We equip steel fabrication shops, and more of them now want rust and mill scale off their steel before it is painted. We need a roller conveyor shot blasting machine with its loading and unloading tables: 20 a year, in the middle of the market on price.

1. It takes plate, beams and weldments up to 1.9 m wide, 1.1 m high and 7.5 m long. The smallest pieces are 800 mm long and 6 mm thick.
2. The heaviest piece is 4 t, at least 1.5 m long, and is set down by crane.
3. All faces reach Sa 2½ to ISO 8501-1 in one pass. Feed is adjustable from 1 to 3.5 m/min.
4. Work comes out free of loose shot, whatever its height. No shot flies out of the openings.
5. Shot is collected, cleaned and used again without handling.
6. Dust is drawn off and filtered; the hall stays clean.
7. Floor space is 24 m by 7.5 m, with 8.5 m under the roof. Groundwater limits any pit to 600 mm.
8. The foundation is planned for 28 t, without shot and work.
9. The site gives 380 V three-phase at 50 Hz, at most 220 kW of installed motors, and air at 6 bar.
10. Two fitters must be able to change whatever the blast wears, without cutting the machine open or taking the conveyor out. No such piece weighs more than 60 kg.
11. Any raised service place has railings to ISO 14122-3.

**Design reasoning**

**What the work asks of the machine**

Three cases size most things. The 4 t piece, 1.5 m long, loads the rollers. The 1.9 m plate at 3.5 m/min sets the shot flow. The 1.1 m high piece sets the openings and the travel of the cleaning tools. I make the opening 2,200 mm wide, with its top 1,269 mm above the rollers.

**Rollers close enough for an 800 mm piece**

The rollers stand 323.85 mm apart, so an 800 mm piece always lies on at least two. At a pitch of 500 mm it would at times lie on one and tip.

The heavy piece covers at least four rollers, 9.8 kN each on average. On the longest span, 2,484 mm between the housings' wall bearings, a load at mid-span gives 6.1 kN m. A 108 × 5 tube (section modulus 39,800 mm³) then sees 153 MPa. An 89 × 4 tube would see 280 MPa and yield, since ordinary S235 stands 235. The five rollers in the blast have tubes of wear steel.

Short 12B chains run from roller to roller. The pitch is exactly 17 chain pitches, so a loop of 52 links lies taut without a tensioner. The price is that a stretched loop has to be renewed. Three 0.75 kW gearmotors on inverters drive the infeed, the housings and the outfeed. At 11.8 rpm the work moves at 4.0 m/min.

**Eight wheels instead of four**

Four large wheels on the diagonals could throw the same shot. They would strike every flat face at 45°, where only half the energy acts square to the surface. I use eight smaller ones: one in the roof, two in 30° shoulders, two in the walls and three in the 33° hopper slopes. The two wall wheels stand 250 mm apart along the conveyor, so neither throws straight into the other's port.

Each wheel is 380 mm across and sits directly on a 15 kW motor at 2,940 rpm. Its rim runs at 58 m/s, and the shot's outward speed brings the throw to an estimated 75 m/s. A 1,470 rpm motor would need a 760 mm wheel for the same rim speed. At an estimated 3.6 kg/s, the torque is 3.6 × 308 × 0.19² = 40 N m, against 48 rated.

A blade of about 0.85 kg pulls outward with 0.85 × 308² × 0.133 = 11 kN. It therefore has a dovetail foot that runs against the end of its slot, and no screw carries that load. Blades, impeller and cage are investment cast in D2 tool steel. With 64 blades a machine, the tooling is spread over 1,280 castings a year. The disc is 42CrMo4.

**A lining that two fitters can carry**

Of the three housings only the blast chamber is lined, with 10 mm wear steel of 450 HB on 10 mm plate. Lining the other housings too, about 69 m² at 78.5 kg/m², would add some 5 t and could take the machine past 28 t. Those stay at 6 mm plate with 5 mm hoppers.

The lining is split into tiles and strips, each on its own two capped bolts that are undone from inside. The strips round the rollers' ends part on the rollers' axes, so they come out with the rollers in place. The heaviest pieces are the halves round the openings, at 50 kg; a one-piece ring would weigh 100 kg.

**Getting the shot back from a shallow pit**

The eight wheels throw 29 kg/s, or 104 t/h. Hopper sides at 45° would empty more freely, but they would put the bottom 382 mm lower and the pit at 852 mm. At 33° the pit is 470 mm deep.

One long screw and one cross screw, 320 mm across with 250 mm pitch, turn at 62 rpm. Taking shot at 4.4 kg/l, a full screw would carry about 75 kg/s, so they run under 40% full. The bucket elevator passes five buckets a second. Each holds about 10 kg and needs to carry 5.6.

The elevator's height buys gravity feed. Shot falls through a screen drum and an air wash into a bin 4.3 m up, and from there through hoses to the wheels. A laser beam 3 mm above the rollers sees the work, and air cylinders open the eight gates. A stop screw on each gate sets its wheel's load.

**Tools that follow the height of the work**

A sweep screw, a nylon brush and an air knife clear the shot off. At a fixed height they would either miss flat plate or stand in a tall weldment's way. They hang on carriages with 1,270 mm of travel. Right down, the brush reaches the rollers; right up, it clears the full opening.

Three separate hoists would need three brakes and three sets of limits. One 1.5 kW brake gearmotor, chained to three shafts with rope drums, does it all: (660 kg × 9.81 + 2,000 N) × 0.05 m/s = 0.42 kW.

**Keeping shot and dust inside**

Three double rubber curtains at each end give six layers, with slits staggered by half a strip. A short one hangs behind the chamber. Its strips are 800 mm long, and drawn out flat they end before the sweep. Full-length strips of 1,343 mm would be caught in it.

Where rollers, conveying screws and the elevator's lower shaft leave the shot, a felt comes first, then a drained gap, then the bearing or gearmotor.

Two 15 kW fans draw 26,000 m³/h through 24 cartridges. In the 710 mm main duct that is 18 m/s, fast enough to carry the dust. In a 900 mm duct it would fall to 11 m/s and dust would settle.

**How twenty a year are made**

Plate is laser-cut, folded and welded, which needs no tooling of its own. Rails, legs and joists are sawn from stock sections. Shafts, journals and sprockets are turned, and the teeth milled. Gate bodies are investment cast, feed spouts sand cast. Motors, gearmotors, bearings, chains, screw flighting, belt, hoses, cartridges, fans, valves and sensors are bought.

**Order of assembly**

1. Weld and line the chamber, and bolt on the wheels.
2. Join the other two housings to it and seam-weld the joints.
3. Fit the cross trough, elevator boot and lower screws, then the brush lift.
4. Slide in the inner rollers, then lay the grates.
5. Set the tables and their drives, then the collector.
6. Raise the platform with its bin, the separator and the elevator.
7. Add ducts, railings, hoses and curtains.

**Check against the brief**

1. Work size: met. The clear width is 2,135 mm between the chain hood and the opening's edge, the height 1,269 mm. A 7.5 m piece fits the 8.7 m infeed table but hangs 1.7 m past the 5.8 m outfeed table, so that floor must stay clear until the table has six more rollers and an end stop: 24 × 323.85 mm is 7.8 m.
2. 4 t: met for a piece at rest, at 153 MPa on average and up to 187 on an end roller against 235, provided that it bears on four rollers. They must be shimmed level. Rolling reverses that stress every turn, so the fatigue life of tubes and welds must be worked out; if it is short, the rollers of the housings and the outfeed table need 8 mm walls too. Setting down is to be tested: a hard landing at mid-span that doubled the load would bring an infeed roller to 288 MPa and bend it, so the crane must lower slowly. The infeed tubes must be 108 × 8 in S355, with 58,500 mm³: the same landing then gives 196 MPa, 239 on an end roller. A piece that comes down on one end puts half its weight, two rollers' share, on a single roller; doubled, that is 392 MPa, so it must also be lowered level.
3. Feed: met, up to 4.0 m/min at 50 Hz against 3.5 asked; 1 m/min takes 12.5 Hz from the inverters. Sa 2½: to be tested, above all on the front and rear ends of the work, since all eight wheels throw square to the conveyor. Some near the entrance must be tilted to throw partly toward the exit, and some near the exit partly toward the entrance, so that the streams stay on the lining. The angles are to be tested, with the streams clear of the ports opposite and the motors clear of the walls, and more shot will reach the curtains.
4. Clean work and no escaping shot: to be tested, and so is the short curtain's reach when the tallest work lifts it. The operator sets the height of the tools, as no sensor measures the work. Tall work can therefore run into lowered tools: a light barrier at the entrance must stop the feed first.
5. Shot return: conveying capacity met by calculation; the separator's cut is to be tested.
6. Dust: to be tested. The separator's trash, fines and overflow hoses end open above the floor; covered bins must be set under them, and the hoses cut to suit.
7. Room: met with the collector's door shut, within 24 × 7.5 × 8.5 m and 600 mm of pit. The machine is 21.6 m long (23.3 with the overhanging work, 23.6 with the longer table), about 6.6 m wide and 7.6 m high, in a 470 mm pit. Swung square, the door takes the width to 7.8 m, 0.3 m too much. It must be split into two leaves, which reach 7.8 − 0.6 = 7.2 m, and its interlock must watch both.
8. Mass: estimated at 22 to 24 t, plus about 1.2 t for the thicker tubes, the longer table and the roof railings, to be weighed.
9. Supply: met, with 188 kW installed of 220 allowed. At 6 bar a gate cylinder opens with 415 N against an estimated 150. The control cabinet stands apart and is still to be designed.
10. Wear pieces: met for tiles, strips, wheel parts and curtains, none above 60 kg. The 50 kg halves round the openings and the canopies over the long screw go in before the rollers; turning them out past the rollers is to be tested. So are the five rollers in the blast: they slide out through the near wall once their pressed-on sprockets are pulled, but welded hose sleeves stand in front of two of them. Those sleeves should be made to unbolt. Drawn out, a 2.6 m roller also reaches 0.5 m beyond the 7.5 m width; that room must be asked of the buyer. The three wheels under the hopper are the awkward ones: they are relined through their ports, from inside the chamber.
11. Railings: met on the platform in height, at 1,180 mm for 1,100 asked, with gaps under 500 mm and a 110 mm toe board. Missed beside the separator, where 175 mm of the deck's near edge has no knee rail or toe board; a filler plate must be added. Missed too on the roofs of the housings and the collector, 2.3 to 3.7 m up, where three wheels, the lift drive and the fans are serviced: these need railings.

Price: not costed; parts and hours must be totalled and compared with rival machines before release.

One more weak spot is stopping the machine from the outfeed table. The emergency cord runs along both sides of the infeed table, but only along the far side and the end of the outfeed table. On the near side a person may be 2.9 m from a stop. The cord must be led back along that side too.

I have yet to put these changes into the model that follows. I won't release it without the filler plate, the roof railings, the light barrier, the refuse bins, the cord, the longer table, the infeed tubes, the tilted wheels, the two-leaf collector door and hose sleeves that unbolt.

design.py (build123d, millimetres) builds the pieces and their assembly, and ends with product, the parts list, where each made piece names the folder of its shop programs. Its other words: bodies: what moves as one, the first standing still; joins: how the copies of a body hold; joints: a tree, each at 0 in the pose drawn; stops: copies that meet at the end of a range; couples: gears, screws, belts and cables; cables: drawn only; order: each copy with the way it comes from, and how far; show: about six seconds of the product at work; stands: false if it is held, hung or bolted down; mounted: what a wall, door or bench holds; slings: cloth or cord fast to two bodies; carries: the load of its use; yearly: how many are made in a year; spec: the ratings, loads, sizes and flows of such a product; drives: what moves each axis; tools: tool points with their payload; harnesses: wires and cables with their ends, holds and runs, cut to length. Part 1 of 9:

FILE: design.py
"""Roller conveyor shot blasting machine with eight wheels, brush lift, bucket elevator, air wash separator and cartridge collector.

x runs along the conveyor (0 at the entrance; the work moves toward -x), y across it, z up.
The machine is set in a foundation pit: the elevator's boot stands on the pit's floor, the housings on its ledge, all else on the shop floor.
Named heights count from the shop floor; the assembly's z = 0 is the pit's floor.
"""
from math import acos, atan2, ceil, cos, degrees, dist, hypot, pi, radians, sin, tan

from build123d import *


# ---- Foundation
PIT, LEDGE = -470, -120
SHOP_FLOOR = Pos(0, 0, -PIT)

# ---- Plate and sheet
EDGE_BREAK = (0.2, 0.5)  # least and most; cut steel edges are dressed before folding and welding, and drawn square

# ---- Standard parts
# All bolts are set with medium thread locker, all bolted flanges and covers are bedded in sealant, and spare tapped holes are stopped with it.
# The bolts of guards, covers, cartridges and the seam-welded housing joints have no nuts: they are tapped into the plate
BOLT_HEADS = {8: (13, 5.3), 10: (16, 6.4), 12: (18, 7.5), 14: (21, 8.8), 16: (24, 10), 20: (30, 12.5)}  # ISO 4017: across flats, height
THREAD_SIZES = {6: (1, 5), 8: (1.25, 6.8), 10: (1.5, 8.5), 12: (1.75, 10.2), 14: (2, 12), 16: (2, 14)}  # ISO 261: pitch, tap drill
CLEAR = {6: 6.6, 8: 9, 10: 11, 12: 13.5, 16: 17.5, 20: 22}  # ISO 273 clearance holes
ANCHOR_HOLE, NUT_H, WELD_NUT = 18, 10.8, (19, 10)  # ISO 4032 M12; DIN 929 M12: across flats, height
SMALL_NUT_H, SET_SCREW = 6.8, (8, 20)  # ISO 4032 M8; ISO 4029: thread, length
SHAFT_D, SHAFT_PLAY = 50, 0.04
PILLOW_HEIGHT, PILLOW_SPAN, PILLOW_RING = 57.2, 159, 52  # UCP 210
FLANGE_SPIGOT, FLANGE_SPIGOT_L, FLANGE_CIRCLE, FLANGE_BOLT, FLANGE_RING = 110, 12, 138, 14, (-9, 42.6)  # UCFC 210; the inner ring's ends count from its face
STAND_OFF_D, STAND_OFF_T, DRAIN_W, FELT_T, SHAFT_PORT = 175, 25, 30, 8, 66  # where a shaft leaves the shot
CLEAN_OUT, CLEAN_OUT_COVER, CLEAN_OUT_BOLTS = (110, 150), (150, 175), [(y, z) for y in (-135, 135) for z in (-110, 110)]  # half sizes
KEYS, KEY_L, LONG_KEY_L = {40: (12, 8, 5, 3.3), 42: (12, 8, 5, 3.3), 45: (14, 9, 5.5, 3.8), 55: (16, 10, 6, 4.3)}, 56, 70  # DIN 6885 by shaft: width, height, depth in shaft and in hub
CHAIN_12B, CHAIN_16B = (19.05, 12.07, 11, 16), (25.4, 15.88, 16, 21)  # ISO 606: pitch, roller, tooth width, plate height
FLANK_ANGLE, TOOTH_RELIEF = 28, (5, 1.2)  # straight flanks
MOTOR_FLANGE, MOTOR_CIRCLE, MOTOR_SPIGOT, MOTOR_FLANGE_T = 350, 300, 250, 15  # IEC 160 B5
MOTOR_SHAFT, MOTOR_SHAFT_L, MOTOR_D, MOTOR_L = 42, 110, 315, 505
SMALL_FLANGE, LARGE_FLANGE, GEAR_FLANGE_T, BEVEL_REACH = (260, 230), (410, 375), 18, 175  # flange gearmotors: rim, bolt circle
HUB_BORE, GEAR_SHAFT_L, PINION_AT, PINION_L, PINION_ROW, TEETH_16B = 45, 80, 46, 60, 45, 25
GEAR_COLLAR = (80, -120, -90)  # on the output shaft, between its bearings: across, from, to
GEAR_HEIGHT, GEAR_FOOT_T = 160, 22  # foot gearmotors
GEAR_FEET = [(x, y) for x in (-150, 150) for y in (-50, -170)]

# ---- Roller conveyor
BAY, HALF_WIDTH = 320, 1200  # a housing is one bay long for each of its rollers
SPROCKET_TEETH, ROLLER_LINKS, DRIVE_LINKS, OUTFEED_DRIVE_LINKS = 18, 52, 84, 64
PITCH = (ROLLER_LINKS - SPROCKET_TEETH) / 2 * CHAIN_12B[0]  # whole links lie taut from roller to roller
INFEED_ROLLERS, VESTIBULE_ROLLERS, CHAMBER_ROLLERS, CLEANER_ROLLERS, OUTFEED_ROLLERS = 27, 7, 5, 10, 18
INNER_ROLLERS = VESTIBULE_ROLLERS + CHAMBER_ROLLERS + CLEANER_ROLLERS
CHAMBER_FRONT = -VESTIBULE_ROLLERS * BAY
CHAMBER_REAR = CHAMBER_FRONT - CHAMBER_ROLLERS * BAY
EXIT_X = -INNER_ROLLERS * BAY
INNER_START = (EXIT_X - INNER_ROLLERS * PITCH) / 2
RAIL_TOP, RAIL, RAIL_GAP, RAIL_RIB_T = 660, (140, 60, 8), 20, 8  # channels: height, flange, wall
RAIL_Y, RAIL_LOW = HALF_WIDTH - RAIL[1], RAIL_TOP - RAIL[0]
NUT_BAR = (40, 16)  # under the top flange, for the bolts of the pillow blocks
PILLOW_BOLT_L = RAIL[2] + NUT_BAR[1]
TABLE_LEG, TABLE_TIE, FOOT_T, ROLLERS_A_LEG = (120, 55, 6), (100, 50, 5), 10, 3
ROLLER_D, ROLLER_WALL, ROLLER_Z = 108, 5, RAIL_TOP + PILLOW_HEIGHT
TABLE_TUBE, INNER_TUBE = (-1100, 1060), (-1190, 1190)  # from y to y
TABLE_TEETH = 1080  # the rows of a table roller count from here
PILLOW_Y = HALF_WIDTH - RAIL[1] / 2
PLUG_L, WELD_LAND, COLLAR_D, COLLAR_L, JOURNAL_L = 25, 7, 60, 43.5, 105  # from the tube's end
SHIELDED = -21  # in the housings the collar is shorter, and the roller has 3.5 of float at each wall
ROLLER_PLUG, SEAL_LAND = ROLLER_D - 2 * ROLLER_WALL - 0.4, 19  # there the plug runs on through wall and felt, and ends over the drain
ROLLER_FELT_T, ROLLER_FELT_LAP = 10, 3  # it laps into the wall
SPROCKET_BORE, SPROCKET_FLAT, SPROCKET_L, SPROCKET_ROWS = 40, 17, 60, (14, 46)
SPROCKET_HUB, SPROCKET_WAIST, HUB_16B, WAIST_16B = 70, 88, 78, 160
PRESS, TIGHT_PRESS, KEY_PRESS, LEAD_IN = 0.05, 0.06, 0.03, 1  # interference in a ground bore, a broached bore and a key seat; hubs go on hot
PUSH_FIT, SLIDE_FIT = 0.015, 0.05  # a k6 shaft in a keyed hub; the F8 bore of a hub that floats on it
INFEED_DRIVEN, INNER_DRIVEN = 9, 5  # the drive chain takes this roller and the next
OUTFEED_DRIVEN, OUTFEED_GUARD_DEPTH, OUTFEED_GUARD_HALF, OUTFEED_GUARD_BOLTS = 14, 84, 75, (-92, 92)  # driven at its near end
OUTFEED_LEGS, OUTFEED_LEG_PITCH, DRIVE_ARCH = 5, 1100, [(265, 30), (140, 410, 100)]
OUTFEED_LEGS_X = [EXIT_X - (ROLLERS_A_LEG - 0.5) * PITCH - k * OUTFEED_LEG_PITCH for k in range(OUTFEED_LEGS)]
OUTFEED_DRIVE_X = EXIT_X - (OUTFEED_ROLLERS - OUTFEED_DRIVEN - 0.5) * PITCH
DRIVE_BASE_H, DRIVE_BASE_T = 78, 12
DRIVE_SIDE = ((DRIVE_LINKS - SPROCKET_TEETH) * CHAIN_12B[0] - PITCH) / 2
DRIVE_Z = ROLLER_Z - round((DRIVE_SIDE ** 2 - PITCH ** 2 / 4) ** 0.5, 1)  # with a new chain
DRIVE_TAKE_UP, JACK_BOLT_L = 20, 80  # a conveyor gearmotor is let down on four jack bolts, by two links' worth
DRIVE_FLANGE, DRIVE_SHAFT_L, DRIVE_NECK, OUTFEED_NECK = (200, 12), 80, 15, 8  # a neck reaches from the flange to the sprocket
GUARD_T, GUARD_REACH, GUARD_LOW, GUARD_TOP, GUARD_BOLT_Z, GUARD_TAB = 2, 162, 620, 808, 590, 40
HOOD_T, TAB_HALF, GUARD_FLAP_GAP, INNER_GUARD_BOLT_Z = 3, 90, 16, GUARD_TOP + 22
HOOD_SLOT = 20  # a hood is located by the hole in its first tab; the second tab has a slot along the rail
HOOD_END, ROLLER_GAP, TRAY_Z, SKIRT_REACH, SKIRT_HOLE = 55, 4, 639, 130, 130
SKIRT_LOW, SKIRT_DRAIN = 172, 4  # stray shot leaves by the gap between a skirt and its floor
CORD_OUT, CORD_Z, CORD_D, CORD_EYE, CORD_POST = 100, 700, 4, 14, (50, 8)  # the stop cord beside the far rails
CORD_POSTS = {"infeed": (620, 2900, 5820, 8710), "outfeed": (520, 2850, 5795)}  # from the housing
CORD_RIBS, CORD_RIB_EYE = (18, 9, 0), (40, 610)  # the ribs of the near infeed rail that lead the cord back; their eye: out, height
LIGHT_Z = ROLLER_Z + ROLLER_D / 2 + 3  # the beam sees plate from 5 thick
INNER_GUARD_DEPTH, INNER_GUARD_L, DRIVE_SLOT = 151, -EXIT_X / 2, 450
INNER_SLOT_LIP = 12  # of the guard's floor, outside the pins of the ISO 606 12B drive chain
BEAM, BEAM_L, BEAM_X, BEAM_Y = (800, 300, 12, 20), 7500, EXIT_X - 150, -750  # the work: height, width, web, flange

# ---- Housings
WALL_T, CHAMBER_T, HOPPER_T, LINER_T = 6, 10, 5, 10
SILL, VESTIBULE_TOP, CHAMBER_TOP, CLEANER_TOP = 540, 2300, 2600, 3650
OPENING_HALF, OPENING_LOW, OPENING_TOP = 1100, 650, 2040
HOPPER_SLOPE, TROUGH_R, SCREW_Z = 33, 175, -10
HOPPER_APEX = SCREW_Z - TROUGH_R / cos(radians(HOPPER_SLOPE))
SHOULDER_SLOPE, CROWN_HALF = 30, 480
EAVES = CHAMBER_TOP - (HALF_WIDTH - CROWN_HALF) * tan(radians(SHOULDER_SLOPE))
JOINT_FLANGE, JOINT_FLANGE_LOW, HOPPER_RIM = 65, 850, 35
JOINT_BOLTS = [(s * (HALF_WIDTH + 35), z) for s in (-1, 1) for z in range(920, 1881, 240)]
END_LEG, CHAMBER_LEG, CHAMBER_REAR_LEG, NARROW_LEG = (300, 200), (450, 380), (290, 290), (100, 100)  # width at the sill and at the foot
CURTAIN_T, CURTAIN_STRIP, CURTAIN_SLIT, CURTAIN_STRIPS = 6, 77, 3, 30
HANGER, HANGER_Z, CURTAIN_FOLD, CURTAIN_HEAD = (80, 10), 2260, 14, 140  # half the room between the layers; the unslit head
PEG_W, PEG_H, PEGS_Y = 30, 20, range(-1050, 1051, 300)
# Six layers at each end. The work drags the strips toward -x, so none hangs within a strip's length before a stream or a tool
CURTAINS_X = (-40, -800, -1200, *(EXIT_X + 28 + 42 * k for k in (2, 1, 0)))
CURTAIN_HEM = ROLLER_Z + ROLLER_D / 2 + 6
SHORT_CURTAIN_X, SHORT_CURTAIN_HEM = CHAMBER_REAR - 40, 1320  # behind the chamber: drawn out straight, its strips end before the sweep
CEILING_L = 120
LUG_T, LUG_EYE, LINER_PLAY = 12, 50, 1
REAR_LUGS_X = (-2035, -1835)  # near and far; the far one stands clear of the trunking
EAR_Z, EAR_REACH, EAR_R = 3510, 115, 50
SHACKLE_HOLE, SHACKLE_Z = 25, 2100  # in the flanges between the housings
PORT_TILE_W, TILE_HALF, SHOULDER_TILE_HALF = 304, 460, 398  # the tiles beside a port, half heights
TILE_FILLS = {390: (320, 70), 560: (310, 250), 600: (350, 250), 630: (320, 310), 640: (320, 320), 700: (350, 350), 880: (320, 310, 250)}  # a gap and its tiles
TILE_BOLT_IN, LABYRINTH = 35, 2  # bolt from the edge, gap round a roller
STRIP_BOLTS_X, LINER_BOLT_L, LINER_CAP = (-480, 480), 19, (50, 30, 25)  # cap: across, flats, height
GABLE_BOLTS = [(s * y, z) for s in (1, -1) for y, z in ((400, 2200), (1145, 1150))]
LINER_END = CHAMBER_T + LINER_T + LINER_PLAY  # the tiles lap over the gable liners
GRATE_Z, GRATE_T, GRATE_W, GRATE_SLOT, GRATE_PITCH = 230, 8, 316, 14, 40
CANOPY_T, CANOPY_GAP, CANOPY_PITCH, CANOPIES = 8, 80, 30, 4
CANOPY_L, BULKHEAD_PEAK = (CHAMBER_FRONT - CHAMBER_REAR) / CANOPIES, (70, 340)  # peak: half width, height
HOPPER_HATCH, TROUGH_HATCH_Y = (-1290, 400), 1650  # beside the hanger bearing, and over the cross screw

# ---- Blast wheels: about x, the motor toward +x, the chamber's wall at z = 0. They turn anticlockwise as seen from the spout.
WHEEL_D, WHEEL_Z, BLADES, BLADE_W, BLADE_T, BLADE_ROOT, BLADE_STOP = 380, 250, 8, 62, 12, 80, 135
DISC_D, DISC_T, DISC_HUB, DISC_HUB_END, HUB_PLAY = 290, 24, 90, 93, 0.02
DOVETAIL_W, DOVETAIL_THROAT, DOVETAIL_DEPTH, DOVETAIL_ANGLE, DOVETAIL_PLAY, BLADE_NECK_R = 28, 16, 12, 60, 0.3, 0.7
IMPELLER_D, IMPELLER_L, IMPELLER_BASE, CAGE_D, CAGE_BORE, CAGE_FLANGE_T = 104, 80, 22, 140, 110, 12
IMPELLER_PORTS, VANE_T, VANE_LEAD = (12 - IMPELLER_L, -IMPELLER_BASE - 2), 10, 8  # the ports between the vanes lead the blades
CAGE_LEAD, CAGE_WINDOW = 135, 60  # degrees before the stream, and across
CAGE_NOSE, CAGE_FLANGE_D, CAGE_NOTCHES, CAGE_NOTCH_W, CAGE_NOTCH_DEPTH = -4, 180, 12, 8, 7
CASE_HALF, CASE_TOP, CASE_FOOT_HALF, CASE_HEAD_HALF = 100, 500, 355, 250
CASE_BACK_T, CASE_FRONT_T, CASE_BASE_T, LID_T, END_LINER_T, CHEEK_T, TOP_LINER_T, TOP_LINER_H = 20, 10, 15, 6, 24, 10, 25, 37
CASE_ROOM = (CASE_FRONT_T - CASE_HALF, CASE_HALF - CASE_BACK_T)
CASE_MIDDLE, PAD_T, PORT_PLAY = sum(CASE_ROOM) / 2, 16, 2  # liners and rotor pass through the port
SIDE_LINER_HALF, SIDE_LINER_BOLTS, HUB_FELT_D, LINER_CHAMFER = 230, [(-210, 80), (210, 80)], 130, 5
MOTOR_SEAT, MOTOR_SEAT_D = CASE_HALF - 1, MOTOR_FLANGE + 10
IMPELLER_SEAT, IMPELLER_SEAT_R = MOTOR_SEAT - MOTOR_SHAFT_L - 1, 0.8
LID_THREAD, END_LINER_THREAD, TOP_LINER_THREAD = 22, 13, 13
CASE_LEAN = degrees(atan2(CASE_FOOT_HALF - CASE_HEAD_HALF, CASE_TOP - CASE_BASE_T))
CASE_END, END_LINER, END_LINER_BOLTS, LINER_HALF = (4, 494), (40, 460), (130, 350), CASE_ROOM[1] - CASE_MIDDLE - LINER_T - LINER_PLAY
CASE_BOLTS = [(x, y) for x in (-135, 135) for y in (-300, 300)]
LID_BOLTS, TOP_LINER_BOLTS = [(CASE_HALF - CASE_BACK_T / 2, y) for y in (-235, 235)], (-120, 120)
SPOUT_CIRCLE, SPOUT_FLANGE_T, SPOUT_R, SPOUT_BEND, SPOUT_L = 220, 14, 70, 75, 70
SPOUT_BORE, SPOUT_NECK, SPOUT_SPIGOT, SPOUT_NOSE, SPOT_FACE = 48, 14, CAGE_BORE - 3, -IMPELLER_L - 3, 28
SPOUT_FACE = -CASE_HALF - CAGE_FLANGE_T - SPOUT_FLANGE_T
SIDE_WHEEL_Z, LOWER_WHEEL_Y = 1435, 790
# Liner strips along the chamber, upward from their wall's wheel: wall, lower edge, upper edge, bolts. Two part on the rollers' axes
LINER_STRIPS = {"Eaves liner": ("wall", TILE_HALF, 725, 590), "Upper roller liner": ("wall", ROLLER_Z - SIDE_WHEEL_Z, -TILE_HALF, -560),
                "Lower roller liner": ("wall", -855, ROLLER_Z - SIDE_WHEEL_Z, -790), "Trough liner": ("hopper", -700, -TILE_HALF, -540)}
# wall, side, x, the way its motor points, turn of the spout. Wheels that face each other are staggered along the conveyor.
WHEELS = [("roof", 0, -2950, 1, 0), ("shoulder", -1, -2920, -1, 60), ("wall", -1, -3200, 1, -90), ("hopper", -1, -3200, -1, 105), ("shoulder", 1, -2820, -1, -60),
          ("wall", 1, -3450, -1, -90), ("hopper", 1, -2560, 1, 105), ("hopper", 1, -3520, -1, -105)]
WHEEL_CASES = {0: "Roof wheel case", 60: "Near shoulder wheel case", 120: "Far shoulder wheel case", 90: "Wall wheel case", 105: "Hopper wheel case", 75: "Rear hopper wheel case"}

# ---- Screws
SCREW_D, SCREW_PITCH, FLIGHT_T, SCREW_TUBE, SCREW_WALL, SCREW_PORT, DRIVE_RING_T = 320, 250, 6, 133, 6, 335, 16
SOCKET_D, SOCKET_GAP, IDLE_GAP, FLIGHT_CREASES = 70, 10, COLLAR_L + 0.5 - FLANGE_RING[0], 18  # the far bearing locates a screw; its socket floats on the gearmotor's key
SPACER_T, SEAL_PLATE_T = 25, 10  # between gearmotor and drive ring
DRIVE_STACK = SPACER_T + SEAL_PLATE_T + DRIVE_RING_T
CROSS_X, CROSS_Z, CROSS_TOP = -1680, -250, -30
COUPLING_D, COUPLING_NECK, COUPLING_ROOT, COUPLING_HALF, COUPLING_BOLT, COUPLING_THREAD = 75, 35, 2, 135, 85, 28  # lengths from its middle
BUSH_D, BUSH_BORE, BUSH_L, BUSH_TOP, BUSH_BOLTS, SCREW_HANGER_T = 100, COUPLING_D + 0.3, 60, 130, [(-55, 105), (55, 105)], 12
BUSH_HALF, BUSH_LUG_T, BUSH_EAR_T, BUSH_CAP_BOLTS = 80, 25, 15, [(0, -65), (0, 65)]
PADDLES, PADDLE_L, PADDLE_T = 3, 210, 10
ROTOR_HUB_L, STUB_PLAY, STUB_BOLT, STUB_HOLE = 60, 0.06, 28, 12.5  # sweep and brush are cross-bolted to two stubs; from the tube's end
FLIGHTS = {"Entrance flight": (5.75, True), "Long flight": (20.5, False), "Cross flight": (9.5, True), "Feed flight": (11.5, False),  # turns, left-handed
           "Left sweep flight": (4, True), "Right sweep flight": (4, False)}

# ---- Brush lift
LIFT_LINKS, LIFT_DRIVE_LINKS, KNIFE_X = 102, 60, -6850  # the carriages' weight keeps these chains drawn one way
STATIONS_X = [KNIFE_X + k * (LIFT_LINKS - TEETH_16B) / 2 * CHAIN_16B[0] for k in (2, 1, 0)]  # sweep screw, brush, air knife
STATIONS_Z, LIFT_RANGE = (2135, 2205, 2135), (-1170, 100)
BRUSH_D, BRUSH_RINGS, BRUSH_PITCH, KNIFE, TIE_D, TIE_WALL, TIE_ABOVE = 530, 14, 150, (70, 200, 3), 60.3, 4, 300
BRUSH_L, BRUSH_CORE, BRUSH_COLLAR, BRUSH_FLAT, BRUSH_SPLIT = BRUSH_RINGS * BRUSH_PITCH, 180, 50, 82, 2
BRUSH_BOLTS = [(0, s * (BRUSH_L + BRUSH_COLLAR) / 2) for s in (-1, 1)]
SLOT_W, SLOT_LOW, GUIDE_Z, GUIDE, STRIP_OUT, STRIP_W, STRIP_T = 80, 840, (815, 3640), (35, 5), 100, 40, 12
ROTOR_SLOT, KNIFE_SLOT = (LIFT_RANGE[1] + above + 15 for above in (TIE_ABOVE + round(TIE_D / 2), KNIFE[1] / 2))  # their tops, above the tool
BELLOWS_W, BELLOWS_T, BELLOWS_END_T, BELLOWS_FOOT = 150, 0.35, 2, 811
PLEAT, PLEAT_REACH = 11.5, 10.5  # a pleat's flank, and its height when fully drawn
BELLOWS_L = [z - under - BELLOWS_FOOT for z, under in zip(STATIONS_Z, (SOCKET_D, SOCKET_D, KNIFE[1] / 2 + KNIFE[2]))]  # each ends just under its tool
SHUTTER_LAP, SHUTTER_W, SHUTTER_T = 25, 150, 6  # it laps the slot's top by so much with the lift right down
CARRIAGE_W, CARRIAGE_T, CARRIAGE_LOW, CARRIAGE_TOP, GUIDE_PLAY = 330, 12, -130, 400, 2.5
CARRIAGE_Y = HALF_WIDTH + STRIP_T + GUIDE_PLAY + CARRIAGE_T
RIBS_X = (-4330, -5380, -6360)
NOZZLES, NOZZLE_D = [(0, y) for y in range(-1050, 1051, 50)], 14
BLOWER_R, BLOWER_REACH, BLOWER_UP = 260, 400, 180
BLOWER_INLET, INLET_SLOT, INLET_BAR = 150, 8, 2  # the inlet's finger guard, to ISO 13857
DRUM_RIM, DRUM_L = 440, 70
DRUM_D, ROPE_D, ROPE_STOP = 250, 8, 20
DRUM_FLANGE_T, DRUM_WEB_T, ROPE_ANCHOR, ROPE_HOLE, ROPE_TURNS = 12, 16, (0, DRUM_D / 2 + 15), 13, 4
LIFT_SPROCKET_Y, LIFT_SPROCKET_L, LIFT_ROWS = HALF_WIDTH + 5, 105, (30, 76)  # room for two ISO 606 16B chains, their connecting links toward the drum
DRUM_Y = LIFT_SPROCKET_Y + LIFT_SPROCKET_L
ROPE_R, ROPE_Y = (DRUM_D + ROPE_D) / 2, DRUM_Y + DRUM_L / 2
ROOF_BEAMS_X = (-4995, -5425)  # under the feet of the lift drive's base
LIFT_SHAFT_Z, LIFT_MOTOR_Z = CLEANER_TOP + RAIL[0] + PILLOW_HEIGHT, CLEANER_TOP + DRIVE_BASE_H + GEAR_HEIGHT
LIFT_DRIVE_CENTRES = (LIFT_DRIVE_LINKS - TEETH_16B) / 2 * CHAIN_16B[0]
LIFT_MOTOR_X = round(STATIONS_X[0] + ROPE_R - (LIFT_DRIVE_CENTRES ** 2 - (LIFT_MOTOR_Z - LIFT_SHAFT_Z) ** 2) ** 0.5, 1)

# ---- Bucket elevator, about its own middle
ELEVATOR_X, ELEVATOR_Y, TRUNK_HALF, TRUNK_DEPTH, TRUNK_T = -2200, 2215, 435, 160, 5
BOOT_Z, BOOT_TOP, TRUNK_L, HEAD_Z, HEAD_TOP, HEAD_LIP, HOOD_REACH = -65, 1620, 2070, 7085, 7600, 6735, 950
HEAD_LOW, BOOT_NOSE = BOOT_TOP + 2 * TRUNK_L, CROSS_X - ELEVATOR_X + 205
TRUNK_FLANGE, TRUNK_FLANGE_T = 45, 12
STAY_W, STAY_PLAY = 100, 1
TRUNK_BOLTS = [(u * x, v * y) for x, y in ((330, TRUNK_DEPTH + 25), (TRUNK_HALF + 25, 80)) for u in (-1, 1) for v in (-1, 1)]
PULLEY_D, PULLEY_L, PULLEY_BORE, PULLEY_LAND, BELT_W, BELT_T, BUCKET_W, BUCKET_OUT, BUCKETS = 400, 290, 55, 40, 280, 10, 250, 150, 62
TAKE_UP_T, TAKE_UP_TOP, TAKE_UP_LUG, TAKE_UP_LUG_T, TAKE_UP_OUT, TAKE_UP_BOLTS = 12, 200, 330, 20, 50, [(-105, -200), (105, -200)]
TAKE_UP, MOTOR_SLIDE, PULLEY_CROWN = 100, 30, 2  # rise of the head shaft, the gearmotor's way toward it, fall of a pulley's edges
HEAD_MOTOR_X, HEAD_MOTOR_Y, SHELF_Z, HEAD_SPROCKET_Y = 830, 165, 6750, 221
SHELF_T, SHELF_TIP, SHELF_LOW = 12, HEAD_MOTOR_X + 200, SHELF_Z - 580
HEAD_GUARD = [(-140, -170), (860, -170), (985, -50), (985, 50), (860, 170), (-140, 170)]
HEAD_GUARD_BACK, HEAD_GUARD_FACE, HEAD_GUARD_BOLTS = 83, 140, [(295, -197), (295, 197)]
BOOT_HATCH_Z, BOOT_HATCH_HALF, BOOT_CLEAN_OUT_Z = 600, 300, -280
BOOT_COVER_BOLTS = [(s * (BOOT_HATCH_HALF + 20), BOOT_HATCH_Z + z) for s in (-1, 1) for z in (-270, 0, 270)]

# ---- Platform
DECK_Z, DECK_T, JOIST, POST = 5000, 5, (50, 100, 6), (100, 5)
DECK_REAR, DECK_FRONT, WING_FRONT, DECK_NEAR, WING_NEAR, DECK_FAR = -3940, -1475, -655, -720, 1430, 3280
JOIST_Z = DECK_Z - DECK_T - JOIST[1]
POSTS_X, POSTS_Y, TALL_POST_Y = (-1850, DECK_REAR + POST[0] / 2), (DECK_NEAR + POST[0] / 2, 950), 2840
TRUNK_JOISTS_Y = (ELEVATOR_Y - 260, ELEVATOR_Y + 305)  # on both sides of the elevator
RAILING_H, RAILING, KNEE_RAIL_D, KNEE_RAIL_WALL, KNEE_RAIL_H, TOE_BOARD = 1180, (45, 3), 33.7, 2.6, 620, (110, 4)
LADDER_X, LADDER_W, RUNG_PITCH = -3175, 500, 300
STILE_WALL, RUNG_WALL = 2, 3  # stiles and rungs are tubes that drain at the foot
LADDER_GATE_Z, LADDER_GATE_OUT, LADDER_GATE_BAR, LADDER_GATE_CORNER = (600, 1130), 30, 25, (130, 290)
HOOP_R, HOOP_CENTRE, HOOP_LOW, HOOP_PITCH, HOOPS, CAGE_BAR = 330, 390, 2600, 705, 6, (60, 6)

# ---- Separator, bin and gates
SEPARATOR_X, SEPARATOR_Z, SEPARATOR_TOP, SEPARATOR_T, FEED_LID_T = -3180, 6110, 6360, 5, 3
WASH_REAR, WASH_FRONT, WASH_FAR, WASH_TOP, WASH_KNEES, DRUM_CASE_HALF = -3250, -2270, 530, 5785, (5560, 6000), 240
WINDOW, WINDOW_FRAME, WINDOW_FRAME_T, GRILLE_T = (-490, 370, 5420, 5715), 55, 20, 3
SEPARATOR_END = ELEVATOR_Y + TRUNK_DEPTH
SCREEN_L, SCREEN_T, SCREEN_LAP, SCREEN_GAP = 1140, 3, 20, 3  # it runs through the far end into the feed trough
SPREADER_PIVOT, SPREADER_SHAFT, SPREADER_L = (-2860, 5730), 25, 300
SKIMMER_PIVOT, SKIMMER_L, SKIMMER_LEAN, SKIMMER_SWING = (-2835, DECK_Z + 20), 240, 28, 12
QUADRANT_R, QUADRANT_UP, QUADRANT_HUB = 180, 50, 19  # the skimmer's clamp on the far end: radius, angle, radius of its hub
LEVER_T, LEVER_DROOP, LEVER_HOLES, WEIGHT_D, WEIGHT_T = 20, 45, (160, 220, 280), 180, 25
FINES_X, FINES_Y, FINES_LOW, FINES_FOOT, FINES_BEND, FINES_CLEAN_OUT = (-2990, -2890), (-530, 330), 4560, 45, (35, 120), (150, 5200)  # bend: angle, radius
SCREEN_SLOT, SCREEN_ROWS, SCREEN_SLOTS = (8, 280), (60, 380, 700), 22
POCKET_CORNER, POCKET_TOP, TRASH_Y, TRASH_PIPE = (-2985, -560), 5935, -625, (76.1, 2.9)
BIN_REAR, BIN_FRONT, BIN_NEAR, BIN_FAR, BIN_FAR_LOW, BIN_Z, BIN_T, BIN_FLOOR_T = -3100, -1950, -555, 670, 465, 4270, 5, 12
GATES = [(-2910, -30), (-2510, -375), (-2910, -375), (-2110, -375), (-2510, 315), (-2910, 315), (-2110, 315), (-2110, -30)]  # one for each wheel
GATE_H, GATE_BORE, GATE_STROKE, GATE_SLIDE_Z, GATE_SLIDE, GATE_END, GATE_FLANGE_T = 200, 50, 55, -105, (70, 16), 115, 12
GATE_BOLTS, GATE_MOUTH, GATE_WALL, GATE_PLAY, GATE_THREAD = [(0, -62), (0, 62)], -90, 15, 0.4, 14
GATE_SET, GATE_SCREW_Y, GATE_SCREW_L = 50, 29.5, 60
GATE_DRAIN = (48, 100, 34.5)  # the window under the slide's end: from, to, half width
CYLINDER_NOSE, ROD_THREAD = (26, 1.5), (10, 1.25)  # round cylinder of 32 bore: diameter, pitch
GATE_FLANGE, GATE_NECK, GATE_GUIDE, GATE_FILLET, GATE_SLOT_R = (50, 80, 25), (88, 75), (90, 40), 3, 0.8  # flange: half sizes and corner; neck: top and foot
HOSE_D, HOSE_BORE, HOSE_GRIP, HOSE_STEP = 76, 60, 45, 9
DOWN_PIPES, DOWN_PIPE_WALL = [(-3040, -270), (-3040, -150), (-3040, 80)], 3  # trash, fines, overflow
BIN_FULL, BIN_LOW = DECK_Z - 250, (300, BIN_Z + 180)  # the overflow's level; y and z of the low level sensor
RIDGES_X, RIDGE_H, RIDGE_FOOT = (-2710, -2310), 125, 35
STIFFENER, STIFFENERS_Y = (100, 6), (-210, 150)  # under the bin's floor: depth, thickness
TIE_SLOT, TIE_COLUMNS, TIE_ROWS = (20, 8), [BIN_REAR + 50 + 75 * k for k in range(9)], (-20, -40, -84)  # for cable ties
PROP_TOP, PROP_LAP = SEPARATOR_Z - 230, 170
SLEEVES, SLEEVE_Z, SLEEVE_D, SLEEVE_WALL, STAY_Z = [(-2950, -1320), (-3700, -1460)], (400, 900), 88.9, 4, 580
FEED_SLEEVE_LOW = 550  # it ends higher than the other, so that the hose below it keeps its fall
# A hose's way: the height to which it hangs plumb, its corners, and how far from the spout it turns in
FEED_HOSES = {"Roof hose": [3800, 400],
              "Near shoulder hose": [3650, 330],
              "Near wall hose": [3550, (-3180, -900, 3070), (-3340, -1290, 2700), (-3520, -1410, 2150), 250],
              "Near hopper hose": [3250, (-2400, -800, 2700), (-2520, -1330, 2230), (-2640, -1720, 1800), (-2740, -1730, 1400), (-2840, -1520, 1205),
                                   (*SLEEVES[0], 1010), (*SLEEVES[0], 445), 150],
              "Far shoulder hose": [3850, 350],
              "Far wall hose": [3950, (-2980, 1200, 3050), (-3060, 1500, 2600), 350],
              "Far hopper hose": [3700, (-2300, 1180, 2600), (-2450, 1420, 2100), (-2880, 1420, 1050), (-2880, 1420, 560), 150],
              "Rear hopper hose": [3850, (-2400, 1050, 2560), (-2640, 1420, 2130), (-3200, 1420, 950), (-3200, 1420, 560), 150]}
REFUSE_HOSES = {"Trash hose": [3650, (-3320, -850, 3110), (-3480, -1290, 2720), (-3540, -1620, 2050), (-3450, -1760, 1100), (-3450, -1900, 520), (-3450, -2380, 170)],
                "Fines hose": [3700, (-3500, -700, 3020), (-3690, -1130, 2540), (-3700, -1380, 2150), (*SLEEVES[1], 1400), (*SLEEVES[1], SLEEVE_Z[1] - 200), (*SLEEVES[1], SLEEVE_Z[0] + 100)],
                "Overflow hose": [3750, (-3600, -600, 3090), (-3730, -1200, 2660), (-3680, -1610, 2000), (-3560, -1700, 1000), (-3560, -1810, 420), (-3540, -2200, 60)]}

# ---- Extraction
BOX_HALF, BOX_DEPTH, BOX_FOOT_HALF, BOX_KNEE, BOX_T = 325, 355, 190, 400, 4
FRONT_BOX, FRONT_BOX_H, REAR_BOX, REAR_BOX_H = (-475, 355), 1190, (-5225, 140), 1020
BOX_BOLTS = [(s * (BOX_FOOT_HALF + 32), y) for s in (-1, 1) for y in range(-360, 361, 180)]
# A slide in each box's throat shares out the air. As set, the air wash draws 1.15 m3/s, which is 4.3 m/s through its curtain
THROAT, DAMPER_OPEN, DAMPER_LEAST = (BOX_FOOT_HALF - 20, BOX_DEPTH - 20), {"Front": 230, "Rear": 305}, 150
DAMPER_HALF, DAMPER_L, DAMPER_T, DAMPER_GRIP, DAMPER_BOLT = 178, 620, 4, 45, (0, BOX_DEPTH + 30)
DUCT_T, MAIN_D, BRANCH_D, REAR_D, VENT_D, WASH_D = 2, 710, 500, 500, 355, 250  # EN 1506
MAIN_R, BRANCH_R, REAR_R, VENT_R, WASH_R = 660, 540, 500, 400, 250
MAIN_X, MAIN_Y, MAIN_Z, LATERAL_END, BANDS_Z = 1700, 1510, 4360, -520, (2320, 3550)
BAND_LUG, BAND_SLIT, BAND_GRIP = 45, 10, 0.06
SPIRAL_PITCH, SPIRAL_SEAM, BEND_COLLAR = 135, (12, 4), (14, 5)  # seam and collar: width, height
VENT_Y, VENT_Z, WASH_Y, WASH_SLOPE = -810, 3110, -440, 45
WASH_RUN, WASH_TANGENT = (REAR_BOX[1] - WASH_Y) / cos(radians(WASH_SLOPE)), WASH_R * tan(radians(90 - WASH_SLOPE) / 2)
WASH_Z = CLEANER_TOP + REAR_BOX_H + WASH_TANGENT + WASH_RUN * sin(radians(WASH_SLOPE))
PORT_D, PORT_Z = 400, 660

# ---- Collector, about its own middle
COLLECTOR_Y, FILTER_HALF, FILTER_DEPTH, FILTER_T = 3270, 1270, 870, 4
OUTLET_Z, OUTLET_HALF, OUTLET_T, FILTER_LOW, FILTER_JOINT, TUBE_SHEET_Z, FILTER_TOP = 420, 110, 12, 1240, 1840, 3300, 3620
FILTER_FLANGE, FILTER_FLANGE_T, FILTER_LEG, FILTER_LEG_T = 50, 12, 210, 8
FILTER_BOLT_OUT, FILTER_BOLT_SPACES = 28, (10, 5)  # from the casing's face; along a side and along an end
FILTER_ROOF_T, DUST_RIDGE_Z = 10, FILTER_LOW - 40
FUNNEL_X, FUNNEL_HALF, FUNNEL_DEPTH = FILTER_HALF / 2, FILTER_HALF / 2 - 20, FILTER_DEPTH - 20
DUST_GATE_CIRCLE, DUST_GATE_H, DUST_GATE_HALF, DUST_BLADE_Z, DUST_STROKE = 360, 80, 112, -30, 210
DUST_NECK, DUST_SLEEVE_Z, DUST_BIN_D, DUST_BIN_Z, DUST_NECK_TOP = 200, (283, 361), 600, (55, 275), 315
INLET_TOP, INLET_HALF, INLET_NOSE_HALF, INLET_REACH, BAFFLE_T = 1740, 1040, 410, 1260, 8
CARTRIDGE_D, CARTRIDGE_L, CARTRIDGE_PITCH, CARTRIDGE_COLUMNS, CARTRIDGE_ROWS = 325, 900, 400, 6, 4
CARTRIDGE_CIRCLE, CARTRIDGE_THROAT = 355, 210
ROWS_Y = [CARTRIDGE_PITCH * (k - (CARTRIDGE_ROWS - 1) / 2) for k in range(CARTRIDGE_ROWS)]
COLUMNS_X = [CARTRIDGE_PITCH * (k - (CARTRIDGE_COLUMNS - 1) / 2) for k in range(CARTRIDGE_COLUMNS)]
HEADER_D, HEADER_L, HEADER_X, HEADER_Z, PULSE_Z, PULSE_PIPE, VALVE_REACH = 219, 1560, FILTER_HALF + 210, 3130, 3520, 48, 70
HEADER_WALL, HEADER_CAP_T, HEADER_BRACKET_T, PULSE_WALL, BLOW_HOLE = 6, 15, 10, 4, 14
HALF_INCH, HEADER_PORT = (20.955, 1.814), (0, -85)  # ISO 228 G1/2: diameter, pitch
FAN_X, FAN_NECK, FAN_W, FAN_R, FAN_INLET, FAN_CIRCLE = 770, 185, 450, 450, 400, 470
FAN_TURNS, FAN_MOTOR_TURN, FAN_STEP, FAN_MOUTH, FAN_REACH = {-1: -135, 1: -90}, -90, 50, 420, 700
FAN_MESH, FAN_WIRE = (12, 110), 2
BELT_RIB_W, WEB_WINDOW = 80, (140, 100)
DOOR_HALF, DOOR_Z, DOOR_T, DOOR_LAP, HINGE_D, HINGE_L, SEAL_T = 600, (2050, 3200), 4, 30, 20, 60, 6
DOOR_GAP, SEAL_W = 4, 15  # the shut door squeezes its foam seal by a third
DOOR_FACE = DOOR_GAP + DOOR_T
CONTROLLER_Y, CONTROLLER_Z, CONTROLLER_SOCKETS = -680, 2690, [(45, -60, 120), (45, 45, -120)]  # mains, valves

# ---- Electrics and air
CABLES = {"star-delta": ("7x6 cable", 17.3, "U1 V1 W1 U2 V2 W2 PE"), "braked": ("6x1.5 cable", 10.2, "U V W B1 B2 PE"),  # kind, diameter, cores
          "heavy": ("4x4 cable", 11.4, "U V W PE"), "inverter": ("4x1.5 screened cable", 8.5, "U V W PE"),
          "heavy trailing": ("4x2.5 flex cable", 9.6, "U V W PE"), "light trailing": ("4x1.5 flex cable", 8, "U V W PE"), "mains": ("3x0.75 cable", 5.7, "L N PE"),
          "sensor": ("4x0.5 cable", 5.7, "24V NC 0V NO"), "stop": ("4x0.5 cable", 5.7, "11 12 21 22"), "valves": ("9x0.25 cable", 7, "Y1 Y2 Y3 Y4 Y5 Y6 Y7 Y8 0V")}
# Motors: axis, diameter, front, length, cable, and the side on which it leaves the terminal box (0: toward the cowl)
MOTORS = {"Wheel motor": ("Y", MOTOR_D, -MOTOR_FLANGE_T, MOTOR_L - MOTOR_FLANGE_T, "star-delta", -1), "Fan motor": ("Z", MOTOR_D, -MOTOR_FLANGE_T, MOTOR_L, "star-delta", 1),
          "Conveyor gear motor": ("Y", 175, -290, 260, "inverter", -1), "Lift gear motor": ("Y", 195, -290, 330, "braked", -1),
          "Elevator gear motor": ("Y", 290, -290, 360, "heavy", -1), "Screw gear motor": ("X", 265, -200, 390, "heavy", 0),
          "Brush gear motor": ("Y", 230, -205, 330, "light trailing", -1), "Blower": ("X", 260, -45, 390, "heavy trailing", -1)}
GLAND_L, GLAND_WALL, MOTOR_BOX_T = 25, 6, 3
TRUNKING_SIZES, TRUNKING_T = (25, 40, 60, 80, 100), 1.2
ROUND_GUARD_Y = HALF_WIDTH + 320  # the trunking passes the inner chain guards so far out that they come off inside it
TERMINAL_PITCH, SLIM_TERMINAL_PITCH = 8, 6.2  # for cores to 6 and to 4 mm2
TERMINAL_BOX_L, TERMINAL_BOX_DEPTH, TERMINAL_BOX_T, TERMINALS_AT = 300, 160, 1.5, 170
SENSOR, SENSOR_GAP, PLUG_REACH, AIR_LINE = 40, 4, 40, ("PU hose 8x6", 8)
LEVEL_THREAD, LEVEL_SOCKET = (30, 1.5), 60
ISLAND_AT, ISLAND, ISLAND_PITCH, ISLAND_ROW = (-2560, -30), (110, 45, 70), 24, 20  # half length, half width, height
# Air lines by gate, in the order of the island's valves: the stiffener, how the lines lie on it, the columns of slots at which the shutting line is tied,
# and how many of these ties the opening line shares
AIR_WAYS = {1: (1, "beside", (3, 1, 0), 1), 3: (0, "under", (4, 2, 0), 2), 6: (1, "under", (4, 2, 0), 2), 2: (0, "under", (5,), 0),
            5: (1, "under", (5,), 0), 4: (0, "under", (8,), 1), 7: (1, "under", (8,), 1), 8: (1, "under", (), 0)}
CYLINDER_PORTS, AIR_LOOPS, DECK_RISERS = [(138, 0, 34), (12, 0, 34)], [(55, 0, 60), (120, 0, 110)], [(-2400, 2455), (-2050, 2455), (-1630, 2010)]
AIR_DIPS, DIPPED_GATES = [(5, 55, -50), (45, 45, -55)], (1, 3)  # beside the down pipes the lines come to the ports from below


# ======== Features: each works inside the BuildPart that calls it
CUT = Mode.SUBTRACT
WAYS = {"X": (1, 0, 0), "Y": (0, 1, 0), "Z": (0, 0, 1)}
SIDES = (-1, 1)
CENTRE = [(0, 0)]
HERE, ABOUT = Pos(0, 0, 0), Rot(0, 0, 180)


def across(axis, at):
    """The sketch plane square to an axis; its coordinates are (y, z), (x, z) or (x, y)."""
    return {"X": Plane.YZ.offset(at), "Y": Plane.XZ.offset(-at), "Z": Plane.XY.offset(at)}[axis]


def radial(r, angle, about=(0, 0)):
    return about[0] + r * cos(radians(angle)), about[1] + r * sin(radians(angle))


def heading(a, b):
    return degrees(atan2(b[1] - a[1], b[0] - a[0]))


def circle_of(d, count, start=45, about=(0, 0)):
    return [radial(d / 2, start + 360 * k / count, about) for k in range(count)]


def rectangle(u0, u1, v0, v1, r=0):
    return [(u0, v0, r), (u1, v0, r), (u1, v1, r), (u0, v1, r)]


def centred(u, v, r=0):
    return rectangle(-u, u, -v, v, r)


def mirrored(half):
    """A symmetric outline from its right half."""
    return [*half, *((-p[0], *p[1:]) for p in half[::-1] if p[0])]


def outline(plane, corners):
    """A sketch through corners (u, v) or (u, v, radius)."""
    ends = []
    for before, p, after in zip([corners[-1], *corners], corners, [*corners[1:], corners[0]]):
        r = p[2] if len(p) > 2 else 0
        turn = (heading(p, after) - heading(before, p) + 180) % 360 - 180
        reach, rise = r * tan(radians(abs(turn) / 2)), r / cos(radians(turn / 2)) - r
        inward = heading(before, p) + turn / 2 + (90 if turn > 0 else -90)
        ends.append((radial(reach, heading(p, before), p), radial(rise, inward, p), radial(reach, heading(p, after), p)))
    with BuildSketch(plane) as sketch:
        with BuildLine():
            for (a, middle, b), following in zip(ends, [*ends[1:], ends[0]]):
                if dist(a, b) > 1e-6:
                    ThreePointArc(a, middle, b)
                if dist(b, following[0]) > 1e-6:
                    Line(b, following[0])
        make_face()
    return sketch.sketch


def prism(axis, corners, a, b, mode=Mode.ADD):
    extrude(outline(across(axis, a), corners), amount=b - a, dir=WAYS[axis], mode=mode)


def slab(x0, x1, y0, y1, z0, z1, mode=Mode.ADD):
    prism("Z", rectangle(x0, x1, y0, y1), z0, z1, mode)


def rounds(axis, centres, d, a, b, bore=0, mode=Mode.ADD):
    with BuildSketch(across(axis, a)) as sketch:
        with Locations(*centres):
            Circle(d / 2)
            if bore:
                Circle(bore / 2, mode=CUT)
    extrude(sketch.sketch, amount=b - a, dir=WAYS[axis], mode=mode)


def holes(axis, centres, d, a, b):
    rounds(axis, centres, d, a, b, mode=CUT)


def hexagons(axis, centres, flats, a, b):
    with BuildSketch(across(axis, a)) as sketch:
        with Locations(*centres):
            RegularPolygon(flats / 2, 6, major_radius=False)
    extrude(sketch.sketch, amount=b - a, dir=WAYS[axis])


def patterned(axis, outlines, a, b, mode=Mode.ADD):
    """Several like outlines in one extrusion."""
    extrude([outline(across(axis, a), corners).face() for corners in outlines], amount=b - a, dir=WAYS[axis], mode=mode)


def swung(corners, angle):
    return [(*radial(hypot(*p[:2]), heading((0, 0), p) + angle), *p[2:]) for p in corners]


def turned(axis, profile, mode=Mode.ADD):
    """A revolved profile of (diameter, place along the axis)."""
    plane = {"X": Plane.YX, "Y": Plane.XY, "Z": Plane.XZ}[axis]
    revolve(outline(plane, [(p[0] / 2, *p[1:]) for p in profile]), Axis((0, 0, 0), WAYS[axis]), mode=mode)


def lofted(sections, mode=Mode.ADD):
    """A ruled loft through round or oval sections (plane, width, height)."""
    loft([Face(Wire([Edge.make_ellipse(u / 2, v / 2, plane)])) for plane, u, v in sections], ruled=True, clean=False, mode=mode)


def sheet_section(line, t):
    """Bent sheet of thickness t on the left of a line; a corner's third figure is its inside radius, 1.5 t if left out."""
    near, far = [line[0]], [radial(t, heading(*line[:2]) + 90, line[0])]
    for before, p, after in zip(line, line[1:], line[2:]):
        r = p[2] if len(p) > 2 else 1.5 * t
        turn = (heading(p, after) - heading(before, p) + 180) % 360 - 180
        near.append((*p[:2], r + t * (turn > 0)))
        far.append((*radial(t / cos(radians(turn / 2)), heading(before, p) + turn / 2 + 90, p), r + t * (turn < 0)))
    return [*near, line[-1], radial(t, heading(*line[-2:]) + 90, line[-1]), *far[::-1]]


def folded(axis, line, t, a, b):
    prism(axis, sheet_section(line, t), a, b)


def channel(size):
    """A channel's section: back on u = 0, flanges toward -u, top on v = 0."""
    h, w, t = size
    return [(0, 0), (-w, 0), (-w, -t), (-t, -t), (-t, t - h), (-w, t - h), (-w, -h), (0, -h)]


def box_tube(axis, size, a, b):
    """A hollow section (side, wall) or (width, height, wall)."""
    u, v, t = size[0] / 2, size[-2] / 2, size[-1]
    prism(axis, centred(u, v, 1.5 * t), a, b)
    prism(axis, centred(u - t, v - t, 0.5 * t), a, b, CUT)


def keyed_bore(axis, d, a, b, play=0):
    width, _, _, room = KEYS[d]
    holes(axis, CENTRE, d + play, a, b)
    prism(axis, rectangle(-width / 2, width / 2, 0, d / 2 + room), a, b, CUT)


def bore_profile(d, a, b):
    """A bore with a lead-in at each end."""
    return [(d + 2 * LEAD_IN, a), (d, a + LEAD_IN), (d, b - LEAD_IN), (d + 2 * LEAD_IN, b)]


def blind_thread(at, into, size, depth, fine=None):
    """A tapped hole, with the room that its drill leaves beyond the thread."""
    pitch, core = (fine, round(size - fine, 1)) if fine else THREAD_SIZES[size]
    floor, plane = depth + 1.5 * pitch, Plane(at, z_dir=into)
    half = [(0, 0), (size / 2, 0), (size / 2, depth), (core / 2, depth), (core / 2, floor), (0, floor + 0.3 * core)]
    revolve(outline(Plane(at, plane.x_dir, -plane.y_dir), half), Axis(at, into), mode=CUT)

def key_seat_outline(y, d):
    half = (KEYS[d][0] - KEY_PRESS) / 2  # DIN 6885 tight fit, P9
    return rectangle(-half, half, y - KEY_L / 2, y + KEY_L / 2, half)


def key_seats(places, d):
    """Seats on top of a shaft along y."""
    _, _, depth, _ = KEYS[d]
    patterned("Z", [key_seat_outline(y, d) for y in places], d / 2 - depth, d, CUT)


def fitted_key(d, a, b):
    """The key that comes in a motor's shaft along y."""
    width, height, depth, _ = KEYS[d]
    slab(-width / 2, width / 2, a, b, 0, d / 2 + height - depth)


def bearing_seat(t):
    """Pilot hole and four M14 for a UCFC 210, in a plate from y = 0 to t."""
    holes("Y", CENTRE, FLANGE_SPIGOT + 0.5, 0, t)
    holes("Y", circle_of(FLANGE_CIRCLE, 4), FLANGE_BOLT, 0, t)


def drain(t):
    """The gap through which what gets past a felt falls out."""
    slab(-DRAIN_W / 2, DRAIN_W / 2, 0, t, -LARGE_FLANGE[0], 0, CUT)


def clean_out(y, z, a, b):
    """A hand hole in a wall from x = a to b, with the threads for its cover."""
    prism("X", [(y + u, z + v, r) for u, v, r in centred(*CLEAN_OUT, 20)], a, b, CUT)
    holes("X", [(y + u, z + v) for u, v in CLEAN_OUT_BOLTS], 8, a, b)


def pitch_radius(chain, teeth):
    return chain[0] / sin(pi / teeth) / 2


def tip_diameter(chain, teeth):
    return round(2 * pitch_radius(chain, teeth) + 0.54 * chain[0], 1)


def rim_profile(chain, teeth, rows, hubs):
    """The blank's rim for each row of teeth; hubs are the diameters before, between and after the rows."""
    tip, half, (height, relief) = tip_diameter(chain, teeth), chain[2] / 2, TOOTH_RELIEF
    return [corner for y, before, after in zip(rows, hubs, hubs[1:]) for corner in
            ((before, y - half), (tip - 2 * height, y - half), (tip, y - half + relief), (tip, y + half - relief), (tip - 2 * height, y + half), (after, y + half))]


def tooth_gap(chain, teeth, inset=0):
    """The roller's seat and the two flanks that run out from it, or the line that lies inset within them."""
    seat = 0.51 * chain[1] - inset
    apex = (pitch_radius(chain, teeth) - seat / sin(radians(FLANK_ANGLE)), 0)
    flank = seat / tan(radians(FLANK_ANGLE)) + 0.47 * chain[0]
    return [radial(flank, FLANK_ANGLE, apex), (*apex, seat), radial(flank, -FLANK_ANGLE, apex)]


def tooth_gaps(chain, teeth, rows):
    gap = [*tooth_gap(chain, teeth), (tip_diameter(chain, teeth), 0)]
    patterned("Y", [swung(gap, 360 * k / teeth) for k in range(teeth)], rows[0] - chain[2] / 2, rows[-1] + chain[2] / 2, CUT)


def wrapped(wheels, grow, a, b, mode=Mode.ADD):
    """The taut outline round wheels (x, z, radius), listed anticlockwise, extruded along y."""
    pairs = list(zip(wheels, [*wheels[1:], wheels[0]]))
    normals = [heading(p, q) - degrees(acos((p[2] - q[2]) / dist(p[:2], q[:2]))) for p, q in pairs]
    with BuildSketch(across("Y", a)) as sketch:
        with BuildLine():
            for (p, q), arrives, leaves in zip(pairs, [normals[-1], *normals], normals):
                ThreePointArc(*(radial(p[2] + grow, arrives + share * ((leaves - arrives) % 360), p) for share in (0, 0.5, 1)))
                Line(radial(p[2] + grow, leaves, p), radial(q[2] + grow, leaves, q))
        make_face()
    extrude(sketch.sketch, amount=b - a, dir=WAYS["Y"], mode=mode)


def gland(at, d):
    """A cable gland on the wall z = 0 of a place."""
    with BuildSketch(Plane(at)) as nut:
        RegularPolygon(d / 2 + GLAND_WALL, 6)
    extrude(nut.sketch, amount=GLAND_L)
    with Locations(at * Pos(0, 0, GLAND_L)):
        Hole(d / 2, GLAND_L + MOTOR_BOX_T + 1)


def motor_entry(motor):
    """Where the cable enters a motor's terminal box, with z outward, and how far in the terminals lie."""
    axis, d, front, length, _, side = MOTORS[motor]
    plane, reach = across(axis, front - 0.35 * length), 0.18 * d if side else 0.15 * length
    out = plane.x_dir * side if side else -Vector(WAYS[axis])
    return Plane(plane.from_local_coords((0, 0.585 * d)) + out * reach, plane.y_dir.cross(out), out).location, 2 * reach - MOTOR_BOX_T


def motor_frame(motor):
    """Finned frame, terminal box and fan cowl of a motor that reaches back from its front."""
    axis, d, front, length, cable, _ = MOTORS[motor]
    r, cowl, end, t = d / 2, front - 0.7 * length, front - length, MOTOR_BOX_T
    rounds(axis, CENTRE, 0.82 * d, cowl, front)
    fins = [swung(rectangle(0.75 * r, 0.98 * r, -2.5, 2.5), a) for a in range(120, 421, 15)]
    patterned(axis, fins, cowl, front - 0.14 * length)
    turned(axis, [(0, cowl), (d, cowl), (d, end + 0.07 * d), (0.86 * d, end), (0.7 * d, end), (0.7 * d, end + 4), (0, end + 4)])
    patterned(axis, [swung([(0.2 * r, -2), (0.62 * r, -0.1 * r), (0.62 * r, 0.1 * r), (0.2 * r, 2)], a) for a in range(0, 360, 30)], end, end + 20, CUT)
    prism(axis, rectangle(-0.36 * r, 0.36 * r, 0.6 * r, 1.35 * r, 6), front - 0.5 * length, front - 0.2 * length)
    prism(axis, rectangle(t - 0.36 * r, 0.36 * r - t, 0.86 * r, 1.35 * r - t), front - 0.5 * length + t, front - 0.2 * length - t, CUT)
    gland(motor_entry(motor)[0], CABLES[cable][1])


# ======== Bought standard parts and units
def make_bolt(d, length):
    with BuildPart() as part:
        hexagons("Z", CENTRE, BOLT_HEADS[d][0], 0, BOLT_HEADS[d][1])
        rounds("Z", CENTRE, d, -length, 0)
    return part.part


def make_nut(flats=BOLT_HEADS[12][0], height=NUT_H, d=12):
    with BuildPart() as part:
        hexagons("Z", CENTRE, flats, 0, height)
        holes("Z", CENTRE, d, 0, height)
    return part.part


def make_set_screw():
    d, length = SET_SCREW
    with BuildPart() as part:
        turned("Z", [(0, 0), (d - 3, 0), (d, 1.5), (d, length), (0, length)])
        with BuildSketch(across("Z", length)):
            RegularPolygon(d / 4, 6, major_radius=False)
        extrude(amount=-5, mode=CUT)
    return part.part


def make_weld_nut():
    """Its pilot centres it in the plate's hole."""
    with BuildPart() as part:
        add(make_nut(*WELD_NUT))
        rounds("Z", CENTRE, CLEAR[12] - 0.2, -1.2, 0, bore=12)
    return part.part


def make_liner_bolt():
    """Its head is a cap of chromium iron, which stands the blast."""
    d, flats, height = LINER_CAP
    with BuildPart() as part:
        turned("Z", [(0, -LINER_BOLT_L), (12, -LINER_BOLT_L), (12, 0), (d, 0), (d, 4), (d - 12, 10), (0, 10)])
        hexagons("Z", CENTRE, flats, 10, height)
    return part.part


def make_felt(bore, d=FLANGE_SPIGOT, t=FELT_T):
    with BuildPart() as part:
        rounds("Y", CENTRE, d, 0, t, bore=bore)
    return part.part


def make_key(shaft=HUB_BORE):
    width, height, depth, _ = KEYS[shaft]
    with BuildPart() as part:
        prism("Z", centred(width / 2, KEY_L / 2, width / 2), -depth, height - depth)
    return part.part


def make_pulley_key():
    return make_key(PULLEY_BORE)
